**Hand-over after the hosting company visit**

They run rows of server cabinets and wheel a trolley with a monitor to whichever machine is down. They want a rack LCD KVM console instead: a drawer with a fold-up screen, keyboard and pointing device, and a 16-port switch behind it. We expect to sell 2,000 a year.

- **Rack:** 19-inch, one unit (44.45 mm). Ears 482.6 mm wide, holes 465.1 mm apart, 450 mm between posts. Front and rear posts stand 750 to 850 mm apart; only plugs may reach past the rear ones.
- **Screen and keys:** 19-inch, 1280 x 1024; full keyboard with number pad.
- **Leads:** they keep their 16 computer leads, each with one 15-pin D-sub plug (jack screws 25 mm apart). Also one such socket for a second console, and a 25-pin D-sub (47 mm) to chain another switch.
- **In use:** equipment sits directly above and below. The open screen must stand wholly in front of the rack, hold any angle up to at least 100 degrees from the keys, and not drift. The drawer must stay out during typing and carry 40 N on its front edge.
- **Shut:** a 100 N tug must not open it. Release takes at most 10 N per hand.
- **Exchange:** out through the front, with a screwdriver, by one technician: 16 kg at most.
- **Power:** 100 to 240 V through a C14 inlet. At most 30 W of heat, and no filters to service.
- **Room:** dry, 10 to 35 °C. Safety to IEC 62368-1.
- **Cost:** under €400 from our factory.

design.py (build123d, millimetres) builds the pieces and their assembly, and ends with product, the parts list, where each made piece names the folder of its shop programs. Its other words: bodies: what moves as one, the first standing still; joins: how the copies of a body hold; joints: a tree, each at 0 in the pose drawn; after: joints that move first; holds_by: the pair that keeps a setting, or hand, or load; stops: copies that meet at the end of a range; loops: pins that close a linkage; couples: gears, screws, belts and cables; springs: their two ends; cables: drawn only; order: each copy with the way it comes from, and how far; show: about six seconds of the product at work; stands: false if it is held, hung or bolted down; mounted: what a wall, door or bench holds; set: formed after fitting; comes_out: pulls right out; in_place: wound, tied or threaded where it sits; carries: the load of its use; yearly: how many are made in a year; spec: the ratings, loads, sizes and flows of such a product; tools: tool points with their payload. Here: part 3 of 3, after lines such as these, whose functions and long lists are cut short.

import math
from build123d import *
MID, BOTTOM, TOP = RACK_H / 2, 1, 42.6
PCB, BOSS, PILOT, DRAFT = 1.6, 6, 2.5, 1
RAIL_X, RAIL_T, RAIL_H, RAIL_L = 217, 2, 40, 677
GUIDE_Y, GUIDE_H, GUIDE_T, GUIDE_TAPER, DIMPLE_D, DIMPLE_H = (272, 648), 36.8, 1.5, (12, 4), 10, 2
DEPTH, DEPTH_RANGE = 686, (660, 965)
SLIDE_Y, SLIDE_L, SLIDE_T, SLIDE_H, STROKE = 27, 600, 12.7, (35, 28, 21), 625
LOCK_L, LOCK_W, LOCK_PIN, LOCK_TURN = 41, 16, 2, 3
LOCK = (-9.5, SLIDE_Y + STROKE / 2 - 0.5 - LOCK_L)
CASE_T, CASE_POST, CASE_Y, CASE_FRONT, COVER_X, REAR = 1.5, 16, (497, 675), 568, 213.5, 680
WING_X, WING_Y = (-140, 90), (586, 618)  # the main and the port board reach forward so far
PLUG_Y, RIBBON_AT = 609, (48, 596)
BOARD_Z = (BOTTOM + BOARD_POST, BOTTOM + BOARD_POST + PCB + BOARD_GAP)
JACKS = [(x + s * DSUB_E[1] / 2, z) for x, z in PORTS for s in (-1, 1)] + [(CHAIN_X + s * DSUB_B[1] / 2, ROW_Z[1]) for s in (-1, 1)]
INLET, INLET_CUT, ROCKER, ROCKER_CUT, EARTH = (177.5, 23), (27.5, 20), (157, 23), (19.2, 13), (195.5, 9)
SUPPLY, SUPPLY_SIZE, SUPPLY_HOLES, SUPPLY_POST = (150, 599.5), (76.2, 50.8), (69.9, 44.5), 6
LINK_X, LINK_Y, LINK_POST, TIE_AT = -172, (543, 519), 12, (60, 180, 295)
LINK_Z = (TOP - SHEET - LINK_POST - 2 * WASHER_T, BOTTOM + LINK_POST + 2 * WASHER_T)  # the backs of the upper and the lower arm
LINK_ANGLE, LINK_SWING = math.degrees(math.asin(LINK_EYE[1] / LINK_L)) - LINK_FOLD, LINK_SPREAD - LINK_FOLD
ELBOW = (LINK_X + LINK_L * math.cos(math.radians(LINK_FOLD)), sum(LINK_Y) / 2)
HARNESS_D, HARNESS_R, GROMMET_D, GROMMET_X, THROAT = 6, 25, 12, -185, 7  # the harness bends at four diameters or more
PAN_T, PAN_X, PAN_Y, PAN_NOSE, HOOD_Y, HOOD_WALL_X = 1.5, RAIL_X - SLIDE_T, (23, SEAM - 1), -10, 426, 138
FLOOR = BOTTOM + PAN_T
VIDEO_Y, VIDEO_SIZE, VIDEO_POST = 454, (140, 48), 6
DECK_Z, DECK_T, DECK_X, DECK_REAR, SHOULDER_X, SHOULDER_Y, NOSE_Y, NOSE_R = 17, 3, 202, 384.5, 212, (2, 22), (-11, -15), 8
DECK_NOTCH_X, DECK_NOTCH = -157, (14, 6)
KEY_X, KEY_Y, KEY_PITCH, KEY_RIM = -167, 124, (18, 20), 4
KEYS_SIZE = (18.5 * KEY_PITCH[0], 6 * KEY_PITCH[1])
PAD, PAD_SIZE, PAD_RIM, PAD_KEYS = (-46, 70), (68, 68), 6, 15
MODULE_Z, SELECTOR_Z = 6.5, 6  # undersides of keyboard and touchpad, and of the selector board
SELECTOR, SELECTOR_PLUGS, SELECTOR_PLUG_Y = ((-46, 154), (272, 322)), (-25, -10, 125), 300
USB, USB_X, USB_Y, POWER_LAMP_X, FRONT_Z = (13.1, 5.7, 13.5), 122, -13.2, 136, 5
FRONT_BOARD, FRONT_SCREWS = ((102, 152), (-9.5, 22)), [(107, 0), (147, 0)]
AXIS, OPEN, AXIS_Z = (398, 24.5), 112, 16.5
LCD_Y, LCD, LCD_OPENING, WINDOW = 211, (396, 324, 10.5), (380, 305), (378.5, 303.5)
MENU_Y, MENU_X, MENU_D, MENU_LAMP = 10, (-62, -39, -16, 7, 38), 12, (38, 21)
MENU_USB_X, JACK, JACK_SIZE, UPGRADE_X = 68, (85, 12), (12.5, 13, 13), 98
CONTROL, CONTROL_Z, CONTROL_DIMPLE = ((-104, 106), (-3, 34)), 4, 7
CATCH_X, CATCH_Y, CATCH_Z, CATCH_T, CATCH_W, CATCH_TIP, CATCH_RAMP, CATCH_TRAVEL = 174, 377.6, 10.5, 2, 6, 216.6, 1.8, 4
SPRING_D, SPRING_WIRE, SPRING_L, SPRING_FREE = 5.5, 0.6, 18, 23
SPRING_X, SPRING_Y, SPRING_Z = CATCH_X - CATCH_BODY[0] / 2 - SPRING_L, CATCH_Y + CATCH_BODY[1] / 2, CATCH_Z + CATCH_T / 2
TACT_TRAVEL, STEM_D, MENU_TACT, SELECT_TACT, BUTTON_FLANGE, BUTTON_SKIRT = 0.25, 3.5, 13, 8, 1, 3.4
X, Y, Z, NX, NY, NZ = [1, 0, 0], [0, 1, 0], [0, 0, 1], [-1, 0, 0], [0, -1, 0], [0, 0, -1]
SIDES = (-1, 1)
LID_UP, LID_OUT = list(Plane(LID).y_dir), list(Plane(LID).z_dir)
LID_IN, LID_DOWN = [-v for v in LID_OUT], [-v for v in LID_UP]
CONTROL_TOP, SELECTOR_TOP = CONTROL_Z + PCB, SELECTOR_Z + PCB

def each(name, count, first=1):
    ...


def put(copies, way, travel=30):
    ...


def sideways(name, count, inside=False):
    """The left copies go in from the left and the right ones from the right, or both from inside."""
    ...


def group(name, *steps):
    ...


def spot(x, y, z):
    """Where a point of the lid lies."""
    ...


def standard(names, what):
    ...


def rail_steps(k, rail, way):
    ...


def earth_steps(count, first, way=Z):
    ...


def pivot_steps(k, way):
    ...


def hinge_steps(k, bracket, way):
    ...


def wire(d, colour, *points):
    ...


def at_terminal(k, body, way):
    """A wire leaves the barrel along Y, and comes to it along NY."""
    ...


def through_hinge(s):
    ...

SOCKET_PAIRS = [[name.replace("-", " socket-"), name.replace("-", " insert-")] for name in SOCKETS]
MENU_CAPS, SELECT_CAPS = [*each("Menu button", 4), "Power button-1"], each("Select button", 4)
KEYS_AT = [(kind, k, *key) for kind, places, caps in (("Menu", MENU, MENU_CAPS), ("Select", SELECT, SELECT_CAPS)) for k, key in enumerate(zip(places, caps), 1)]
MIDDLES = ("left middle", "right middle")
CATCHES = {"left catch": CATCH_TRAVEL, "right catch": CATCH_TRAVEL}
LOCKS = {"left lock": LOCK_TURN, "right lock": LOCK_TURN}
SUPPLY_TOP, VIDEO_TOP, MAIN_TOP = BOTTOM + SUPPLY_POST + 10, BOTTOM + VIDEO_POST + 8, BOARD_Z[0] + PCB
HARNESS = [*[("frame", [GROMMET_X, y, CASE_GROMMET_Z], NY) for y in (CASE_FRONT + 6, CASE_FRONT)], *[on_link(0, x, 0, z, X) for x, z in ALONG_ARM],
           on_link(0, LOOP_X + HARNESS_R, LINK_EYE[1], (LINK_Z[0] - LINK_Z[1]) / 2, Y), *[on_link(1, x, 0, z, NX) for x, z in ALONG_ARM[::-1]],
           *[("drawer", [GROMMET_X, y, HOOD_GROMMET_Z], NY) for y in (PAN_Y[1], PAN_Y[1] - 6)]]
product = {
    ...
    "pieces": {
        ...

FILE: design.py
        **standard("Stop bolt", "ISO4762 M4x8"), **standard("Hinge nut", "ISO4035 M5"),  # both are set with threadlocker
        **standard("Earth screw", "ISO7045 M4x8"), **standard("Earth stud", "STUD M4x10"), **standard("Elbow nut", "ISO10511 M4"),
        **standard("Wave washer", "DIN137 M6"), **standard("Hinge washer", "ISO7089 M5"), **standard("Hinge floor nut, Earth screw nut", "CLINCH M4"),
    },

    "bodies": {
        "frame": ["Case-1"],
        "left bracket": ["Rear bracket-1"], "right bracket": ["Rear bracket-2"], "rocker": ["Rocker-1"],
        "left middle": ["Slide middle rail-1"], "right middle": ["Slide middle rail-2"], "left lock": ["Slide lock-1"], "right lock": ["Slide lock-2"],
        "upper arm": ["Link arm-1", *each("Cable tie", 3)],
        "lower arm": ["Link arm-2", *each("Cable tie", 3, 4), "Elbow screw-1", "Elbow spacer-1", "Elbow washer-1", "Elbow nut-1"],
        "drawer": [copy for name, count in {
            "Pan": 1, "Hood": 1, "Slide inner rail": 2, "Drawer screw": 4, "Hood screw": 2, "Sill screw": 2, "Video standoff": 4, "Video controller": 1, "Video screw": 4, "Drawer link standoff": 1,
            "Deck": 1, "Palm rest": 1, "Legend panel": 1, "Keyboard": 1, "Touchpad": 1, "Touchpad keys": 1, "Deck screw": 8, "Module screw": 14, "Selector board": 1,
            "LED display": 2, "Lock LED": 3, "Select switch": 4, "Front board": 1, "Front USB socket": 1, "Power LED": 1, "Left hinge bracket": 1, "Right hinge bracket": 1,
            "Hinge housing": 2, "Hinge screw": 2, "Stop bolt": 2, "Hinge floor nut": 4, "Hinge floor screw": 4, "Hinge wall screw": 4, "Hinge spacer": 4,
            "Left hinge cover": 1, "Right hinge cover": 1, "Hinge cover spacer": 2, "Spacer screw": 2, "Hinge cover screw": 2,
        }.items() for copy in each(name, count)] + ["Grommet-2", "Pivot seat-2", *each("Thrust washer", 2, 3), "Wave washer-2", "Pivot screw-2"]
        + [copy for name in ("stud", "terminal", "nut") for copy in each(f"Earth {name}", 2, 3)],
        "lid": [copy for name, count in {
            "Shell": 1, "Bezel": 1, "Gasket": 1, "LCD frame": 1, "LCD screen": 1, "Panel screw": 8, "Arm screw": 6, "Chin screw": 2, "Hinge shaft": 2, "Hinge arm": 2, "Hinge washer": 2, "Hinge nut": 2,
            "Control panel": 1, "Control board": 1, "Control screw": 4, "Menu switch": 5, "Screen LED": 1, "Lid USB socket": 1, "Firmware jack": 1, "Firmware switch": 1,
            "Handle": 1, "Grip": 1, "Handle screw": 6, "Catch spring": 2,
        }.items() for copy in each(name, count)] + ["Earth stud-5", "Earth terminal-5", "Earth nut-5"],
        "left catch": ["Catch-1", "Release slider-1"], "right catch": ["Catch-2", "Release slider-2"], "firmware knob": ["Firmware knob-1"],
        **{f"{kind.lower()} {k}": [f"{kind} stem-{k}", cap] for kind, k, _, cap in KEYS_AT},
    },

    "joins": [
        # standoffs, studs and their like are self-clinching: the sheet flows into their grooves as they are pressed in
        *[[copy, "Case-1", "press"] for copy in (*each("Case standoff", 4), *each("Board standoff", 7), *each("Supply standoff", 4), "Case link standoff-1", "Earth screw nut-1")],
        *[[f"Earth stud-{k}", sheet, "press"] for k, sheet in enumerate(("Case-1", "Case-1", "Pan-1", "Pan-1", "Shell-1"), 1)],
        *[[copy, "Pan-1", "press"] for copy in (*each("Video standoff", 4), "Drawer link standoff-1")],
        *[[f"Hinge floor nut-{k + 1}", f"{('Left', 'Right')[k % 2]} hinge bracket-1", "press"] for k in range(4)],
        ["Mains inlet-1", "Case-1", "snap"], ["Mains switch-1", "Case-1", "snap"], ["Grommet-1", "Case-1", "snap"], ["Grommet-2", "Hood-1", "snap"],
        # films, gasket and grip carry adhesive tape
        ["Insulator-1", "Case-1", "glue"], ["Palm rest-1", "Deck-1", "glue"], ["Legend panel-1", "Deck-1", "glue"], ["Gasket-1", "Bezel-1", "glue"], ["Grip-1", "Handle-1", "glue"],
        *[[pair[0], "Main board-1" if k < 9 else "Port board-1", "solder"] for k, pair in enumerate(SOCKET_PAIRS)],
        *[[copy, "Selector board-1", "solder"] for copy in (*each("LED display", 2), *each("Lock LED", 3), *each("Select switch", 4))],
        *[[copy, "Control board-1", "solder"] for copy in (*each("Menu switch", 5), "Screen LED-1", "Lid USB socket-1", "Firmware jack-1", "Firmware switch-1")],
        ["Front USB socket-1", "Front board-1", "solder"], ["Power LED-1", "Front board-1", "solder"],
        *[[f"Release slider-{k}", f"Catch-{k}", "stake"] for k in (1, 2)],
        *[[f"Cable tie-{k + 1}", f"Link arm-{k // 3 + 1}", "tie"] for k in range(6)],
    ],
    "joints": [
        *[{"name": name, "type": "slide", "on": "frame", "moves": name, "at": [s * (RAIL_X - SLIDE_T / 2), SLIDE_Y, MID], "axis": NY, "range": [0, STROKE / 2]}
          for name, s in zip(MIDDLES, SIDES)],
        # both middle rails carry the drawer, which runs as far again on them; the stops lie inside the slides
        {"name": "drawer", "type": "slide", "on": "right middle", "moves": "drawer", "at": [RAIL_X - SLIDE_T / 2, SLIDE_Y, MID], "axis": NY, "range": [0, STROKE / 2]},
        *[{"name": name, "type": "hinge", "on": "drawer", "moves": name, "at": [s * (RAIL_X + LOCK[0]), LOCK[1], MID], "axis": [0, 0, -s], "range": [0, LOCK_TURN], "after": {"drawer": STROKE / 2}}
          for name, s in zip(LOCKS, SIDES)],
        # the catches need drawing in only while the drawer is home; in a rack the lid is folded with the drawer out
        {"name": "lid", "type": "hinge", "on": "drawer", "moves": "lid", "at": [0, *AXIS], "axis": X, "range": [0, OPEN], "after": CATCHES, "holds_by": ["Hinge housing-1", "Hinge shaft-1"]},
        *[{"name": name, "type": "slide", "on": "lid", "moves": name, "at": spot(s * CATCH_X, SPRING_Y, SPRING_Z), "axis": [-s, 0, 0], "range": [0, CATCH_TRAVEL]} for name, s in zip(CATCHES, SIDES)],
        *[{"name": name, "type": "slide", "on": "frame", "moves": name, "at": [s * (RAIL_X + 5), GUIDE_Y[1], MID], "axis": Y, "range": [d - DEPTH for d in DEPTH_RANGE], "comes_out": True}
          for name, s in zip(("left bracket", "right bracket"), SIDES)],
        {"name": "link", "type": "hinge", "on": "frame", "moves": "upper arm", "at": [LINK_X, LINK_Y[0], LINK_Z[0]], "axis": Z, "range": [-LINK_SWING, 0]},
        {"name": "elbow", "type": "hinge", "on": "upper arm", "moves": "lower arm", "at": [*ELBOW, MID], "axis": Z, "range": [0, 2 * LINK_SWING]},
        {"name": "power", "type": "hinge", "on": "frame", "moves": "rocker", "at": [ROCKER[0], REAR + 1, ROCKER[1]], "axis": X, "range": [0, 20]},
        {"name": "firmware", "type": "slide", "on": "lid", "moves": "firmware knob", "at": spot(UPGRADE_X, MENU_Y, CONTROL_TOP + 3), "axis": X, "range": [0, 2]},
        *[{"name": f"{kind.lower()} {k}", "type": "slide", "on": "lid" if kind == "Menu" else "drawer", "moves": f"{kind.lower()} {k}", "at": list(place.position),
           "axis": list(-Plane(place).z_dir), "range": [0, TACT_TRAVEL]} for kind, k, place, _ in KEYS_AT],
    ],
    "stops": [
        {"joint": "lid", "at": 0, "between": ["Hinge arm-2", "Stop bolt-2"]}, {"joint": "lid", "at": OPEN, "between": ["Grip-1", "Deck-1"]},
        *[{"joint": name, "at": end, "between": [f"Release slider-{k}", "Handle-1"]} for k, name in enumerate(CATCHES, 1) for end in (0, CATCH_TRAVEL)],
        *[{"joint": f"{name} bracket", "at": DEPTH_RANGE[0] - DEPTH, "between": [f"Rear bracket-{k}", f"Guide-{k}"]} for k, name in enumerate(("left", "right"), 1)],
    ],
    # a roller inside each slide, not teeth, keeps its middle rail at half the drawer's travel
    "couples": [{"follows": name, "drive": "drawer", "ratio": 1, "between": [f"Slide middle rail-{k}", f"Slide inner rail-{k}"]} for k, name in enumerate(MIDDLES, 1)],
    "loops": [{"between": ["lower arm", "drawer"], "at": [LINK_X, LINK_Y[1], LINK_Z[1]], "axis": Z}],
    "springs": [{"copy": f"Catch spring-{k}", "from": ["lid", spot(s * SPRING_X, SPRING_Y, SPRING_Z)], "to": [name, spot(s * (SPRING_X + SPRING_L), SPRING_Y, SPRING_Z)]}
                for k, (name, s) in enumerate(zip(CATCHES, SIDES), 1)],
    # the harness branches beside the video controller, and the mains cores end in insulated receptacles; they are drawn from plug to plug
    "cables": [
        wire(2, "brown", ("frame", [INLET[0] - 2, REAR - 25, INLET[1] - 7], NY), ("frame", [ROCKER[0], REAR - 20, ROCKER[1]], Y)),
        wire(2, "brown", ("frame", [ROCKER[0], REAR - 20, ROCKER[1] + 7], NY), ("frame", [SUPPLY[0] + 34, SUPPLY[1] - 4, SUPPLY_TOP], NZ)),
        wire(2, "blue", ("frame", [INLET[0] - 2, REAR - 25, INLET[1] + 7], NY), ("frame", [SUPPLY[0] + 34, SUPPLY[1] + 4, SUPPLY_TOP], NZ)),
        wire(2, "green", ("frame", [INLET[0] + 2, REAR - 25, INLET[1]], NY), at_terminal(0, "frame", NY)),
        # earth cores in the harness and in the left lid cable bond pan and lid to the case
        wire(2, "green", at_terminal(1, "frame", Y), *HARNESS, at_terminal(2, "drawer", NY)),
        wire(2, "green", at_terminal(3, "drawer", Y), *through_hinge(-1), at_terminal(4, "lid", NY)),
        *[wire(1.6, colour, ("frame", [SUPPLY[0] - 34, SUPPLY[1] + 4 * s, SUPPLY_TOP], Z), ("frame", [WING_X[1] - 4, PLUG_Y + 1.25 * s, MAIN_TOP + 2], NX)) for colour, s in zip(("red", "black"), SIDES)],
        wire(4, "grey", ("frame", [*RIBBON_AT, MAIN_TOP + 4], Z), ("frame", [RIBBON_AT[0], WING_Y[1] + 6, BOARD_Z[1] + PCB + 2], Y)),
        wire(HARNESS_D, "black", ("frame", [WING_X[0] + 6, PLUG_Y, MAIN_TOP + 3], NX), *HARNESS, ("drawer", [-68, VIDEO_Y + 6, VIDEO_TOP - 3], X)),
        wire(4, "black", ("drawer", [-68, VIDEO_Y - 8, VIDEO_TOP - 3], NX), ("drawer", [DECK_NOTCH_X, HOOD_Y - 6, FLOOR + 2.5], NY), ("drawer", [DECK_NOTCH_X, DECK_REAR - 10, FLOOR + 2.5], NY),
             ("drawer", [SELECTOR[0][0], SELECTOR_PLUG_Y, SELECTOR_TOP + 2], X)),
        wire(2, "grey", ("drawer", [SELECTOR_PLUGS[1], SELECTOR[1][0], SELECTOR_TOP + 2], NY), ("drawer", [SELECTOR_PLUGS[1], KEY_Y + KEYS_SIZE[1] + 4, SELECTOR_TOP + 2], NY)),
        wire(2, "grey", ("drawer", [SELECTOR_PLUGS[0], SELECTOR[1][0], SELECTOR_TOP + 2], NY), ("drawer", [SELECTOR_PLUGS[0], 250, FLOOR + 2], NY), ("drawer", [SELECTOR_PLUGS[0], 125, FLOOR + 2], NY), ("drawer", [SELECTOR_PLUGS[0], PAD[1] + 20, MODULE_Z], Z)),
        wire(3, "grey", ("drawer", [SELECTOR_PLUGS[2], SELECTOR[1][0], SELECTOR_TOP + 2], NY), ("drawer", [SELECTOR_PLUGS[2], 250, FLOOR + 2], NY), ("drawer", [SELECTOR_PLUGS[2], 60, FLOOR + 2], NY), ("drawer", [SELECTOR_PLUGS[2], FRONT_BOARD[1][1], FRONT_Z + PCB + 2], NY)),
        *[wire(3.5, "black", ("drawer", [s * 68, VIDEO_Y, VIDEO_TOP - 3], [s, 0, 0]), *through_hinge(s), ("lid", spot(*end), way))
          for s, end, way in ((-1, (CONTROL[0][0], sum(CONTROL[1]) / 2, CONTROL_TOP + 2), X), (1, (114, LCD_Y - LCD[1] / 2, 14), LID_UP))],
    ],
    "order": [
        group("selector", put("Selector board-1", Z), put([*each("LED display", 2), *each("Lock LED", 3)], Z), *[put([f"Select switch-{k}", f"Select stem-{k}"], Z) for k in range(1, 5)],
              put(SELECT_CAPS, Z)),
        group("front", put("Front board-1", Z), put(["Front USB socket-1", "Power LED-1"], Z)),
        group("deck", put("Deck-1", Z), put("Keyboard-1", NZ), put(["Touchpad-1", "Touchpad keys-1"], NZ), put("@selector", NZ), {"put": ["@front"], "path": [[0, 7, 0], [0, 0, -20]]},
              put(each("Module screw", 14), NZ), put(["Palm rest-1", "Legend panel-1"], Z)),
        hinge_steps(1, "Left hinge bracket-1", NX), hinge_steps(2, "Right hinge bracket-1", X),
        group("drawer", put("Pan-1", Z), put([*each("Video standoff", 4), "Drawer link standoff-1"], NZ), *earth_steps(2, 3), put("@deck", Z, 50), put(each("Deck screw", 8), NZ),
              put("@hinge 1", Z, 50), put("@hinge 2", Z, 50), put(each("Hinge floor screw", 4), NZ), put(each("Hinge cover spacer", 2), Z), put(each("Spacer screw", 2), NZ)),
        put("@drawer", Z), put("Video controller-1", Z, 45), put(each("Video screw", 4), Z),
        rail_steps(1, "Left rail-1", NX), put("@rail 1", NX), rail_steps(2, "Right rail-1", X), put("@rail 2", X),
        *sideways("Drawer screw", 2, True), put(each("Hinge spacer", 4), Z), *sideways("Hinge wall screw", 2, True),
        group("controls", put("Control board-1", LID_OUT), put(["Screen LED-1", "Lid USB socket-1", "Firmware jack-1"], LID_OUT), put(["Firmware switch-1", "Firmware knob-1"], LID_OUT),
              *[put([f"Menu switch-{k}", f"Menu stem-{k}"], LID_OUT) for k in range(1, 6)], put(MENU_CAPS, LID_OUT)),
        *[group(f"catch {k}", put(f"Catch-{k}", LID_OUT), put(f"Release slider-{k}", LID_OUT), put(f"Catch spring-{k}", [-s, 0, 0])) for k, s in enumerate(SIDES, 1)],
        group("handle", put("Handle-1", LID_OUT), put("@catch 1", LID_OUT), put("@catch 2", LID_OUT)),
        group("bezel", put("Bezel-1", LID_OUT), put("Gasket-1", LID_IN), put("@handle", LID_IN), put(each("Handle screw", 3), LID_OUT), put("Grip-1", LID_OUT)),
        group("lid", put("Shell-1", LID_OUT), *earth_steps(1, 5, LID_OUT), put("@controls", LID_OUT), put("Control panel-1", LID_OUT), put(each("Control screw", 4), LID_IN), put(["LCD frame-1", "LCD screen-1"], LID_OUT),
              put("@bezel", LID_OUT), *sideways("Panel screw", 4), put(each("Chin screw", 2), LID_DOWN), put(each("Handle screw", 3, 4), LID_IN)),
        put("@lid", LID_UP, 120), *sideways("Arm screw", 3),
        # the lid's cables and the harness are plugged in before hinge covers and hood shut them in
        {"put": ["Left hinge cover-1", "Right hinge cover-1"], "path": [[0, 0, 8], [0, -4.8, 0], [0, 0, 6], [0, -1.4, 5], [0, 0, 10], [0, -40, 0]]}, put(each("Hinge cover screw", 2), Z),
        group("hood", put("Hood-1", Z), put("Grommet-2", Y)), {"put": ["@hood"], "path": [[0, 2, 7.5], [0, 8, 10], [0, 30, 43]]}, put(each("Hood screw", 2), Z), put(each("Sill screw", 2), NZ),
        group("main board", put("Main board-1", Z), *[put(pair, Z) for pair in SOCKET_PAIRS[:9]]),
        group("port board", put("Port board-1", Z), *[put(pair, Z) for pair in SOCKET_PAIRS[9:]]),
        group("link", *[put(copy, Z) for copy in ("Link arm-2", "Elbow spacer-1", "Link arm-1", "Elbow screw-1")], put("Elbow washer-1", NZ), put("Elbow nut-1", NZ)),
        group("switch", put("Case-1", Z), put([*each("Board standoff", 7), *each("Supply standoff", 4)], NZ), *sideways("Case standoff", 2, True), put("Case link standoff-1", Z),
              put("Earth screw nut-1", NY, 10), *earth_steps(2, 1), put("Toothed washer-3", Y), put("Earth screw-1", Y), put("Grommet-1", NY),
              {"put": ["@main board"], "path": [[0, -6.5, 0], [0, 0, 50]]}, put([*each("Board spacer", 4), *each("Board screw", 3)], Z),
              {"put": ["@port board"], "path": [[0, -6.5, 0], [0, 0, 50]]}, put(each("Board screw", 4, 4), Z), put(each("Jack screw", len(JACKS)), Y),
              put("Insulator-1", Z, 45), put(["Supply board-1", "Supply parts-1"], Z, 45), put(each("Supply screw", 4), Z), put("Mains inlet-1", Y), put(["Mains switch-1", "Rocker-1"], Y),
              put("Pivot seat-1", NZ), put("Thrust washer-1", NZ), put("@link", NZ, 40), *pivot_steps(1, NZ)),
        put("Pivot seat-2", Z), put("Thrust washer-3", Z), put("@switch", Z, 50), *sideways("Case screw", 1), *sideways("Toothed washer", 1), *sideways("Bond screw", 1),
        *pivot_steps(2, Z), {"put": each("Cable tie", 6), "in_place": "tied"},
        put("Cover-1", Z, 40), put(each("Cover screw", 2), Z), put(each("Cover washer", 2), Y), put(each("Cover screw", 2, 3), Y), put(each("Rear bracket", 2), Y, 430),
    ],
    "show": [
        {"move": {**CATCHES, "lid": OPEN}, "seconds": 1.2}, {"move": {name: 0 for name in CATCHES}, "seconds": 0.4}, {"move": {**CATCHES, "power": 20}, "seconds": 0.4},
        {"move": {"drawer": STROKE / 2}, "seconds": 1.6}, {"move": LOCKS, "seconds": 0.2}, {"move": {**{name: 0 for name in CATCHES}, "lid": 0}, "seconds": 1.3},
        {"move": {"menu 5": TACT_TRAVEL, "select 3": TACT_TRAVEL}, "seconds": 0.2}, {"light": True, "seconds": 1},
    ],
    "carries": [{"on": ["Deck-1"], "newtons": 50}],
    "stands": False,
    "mounted": ["Left rail-1", "Right rail-1", *each("Rear bracket", 2)],
    "spec": {
        "mates": [["Left rail-1", "rack 19 1U"], ["Mains inlet-1", "C14"]],
        # the rack's own screws are undone and the shut, latched console is drawn out forward; the rear brackets go off and on by hand from behind
        "swap": {"pull": NY, "grip": "Handle-1", "tools": True},
        "volts": 230, "watts": 22,
    },
}
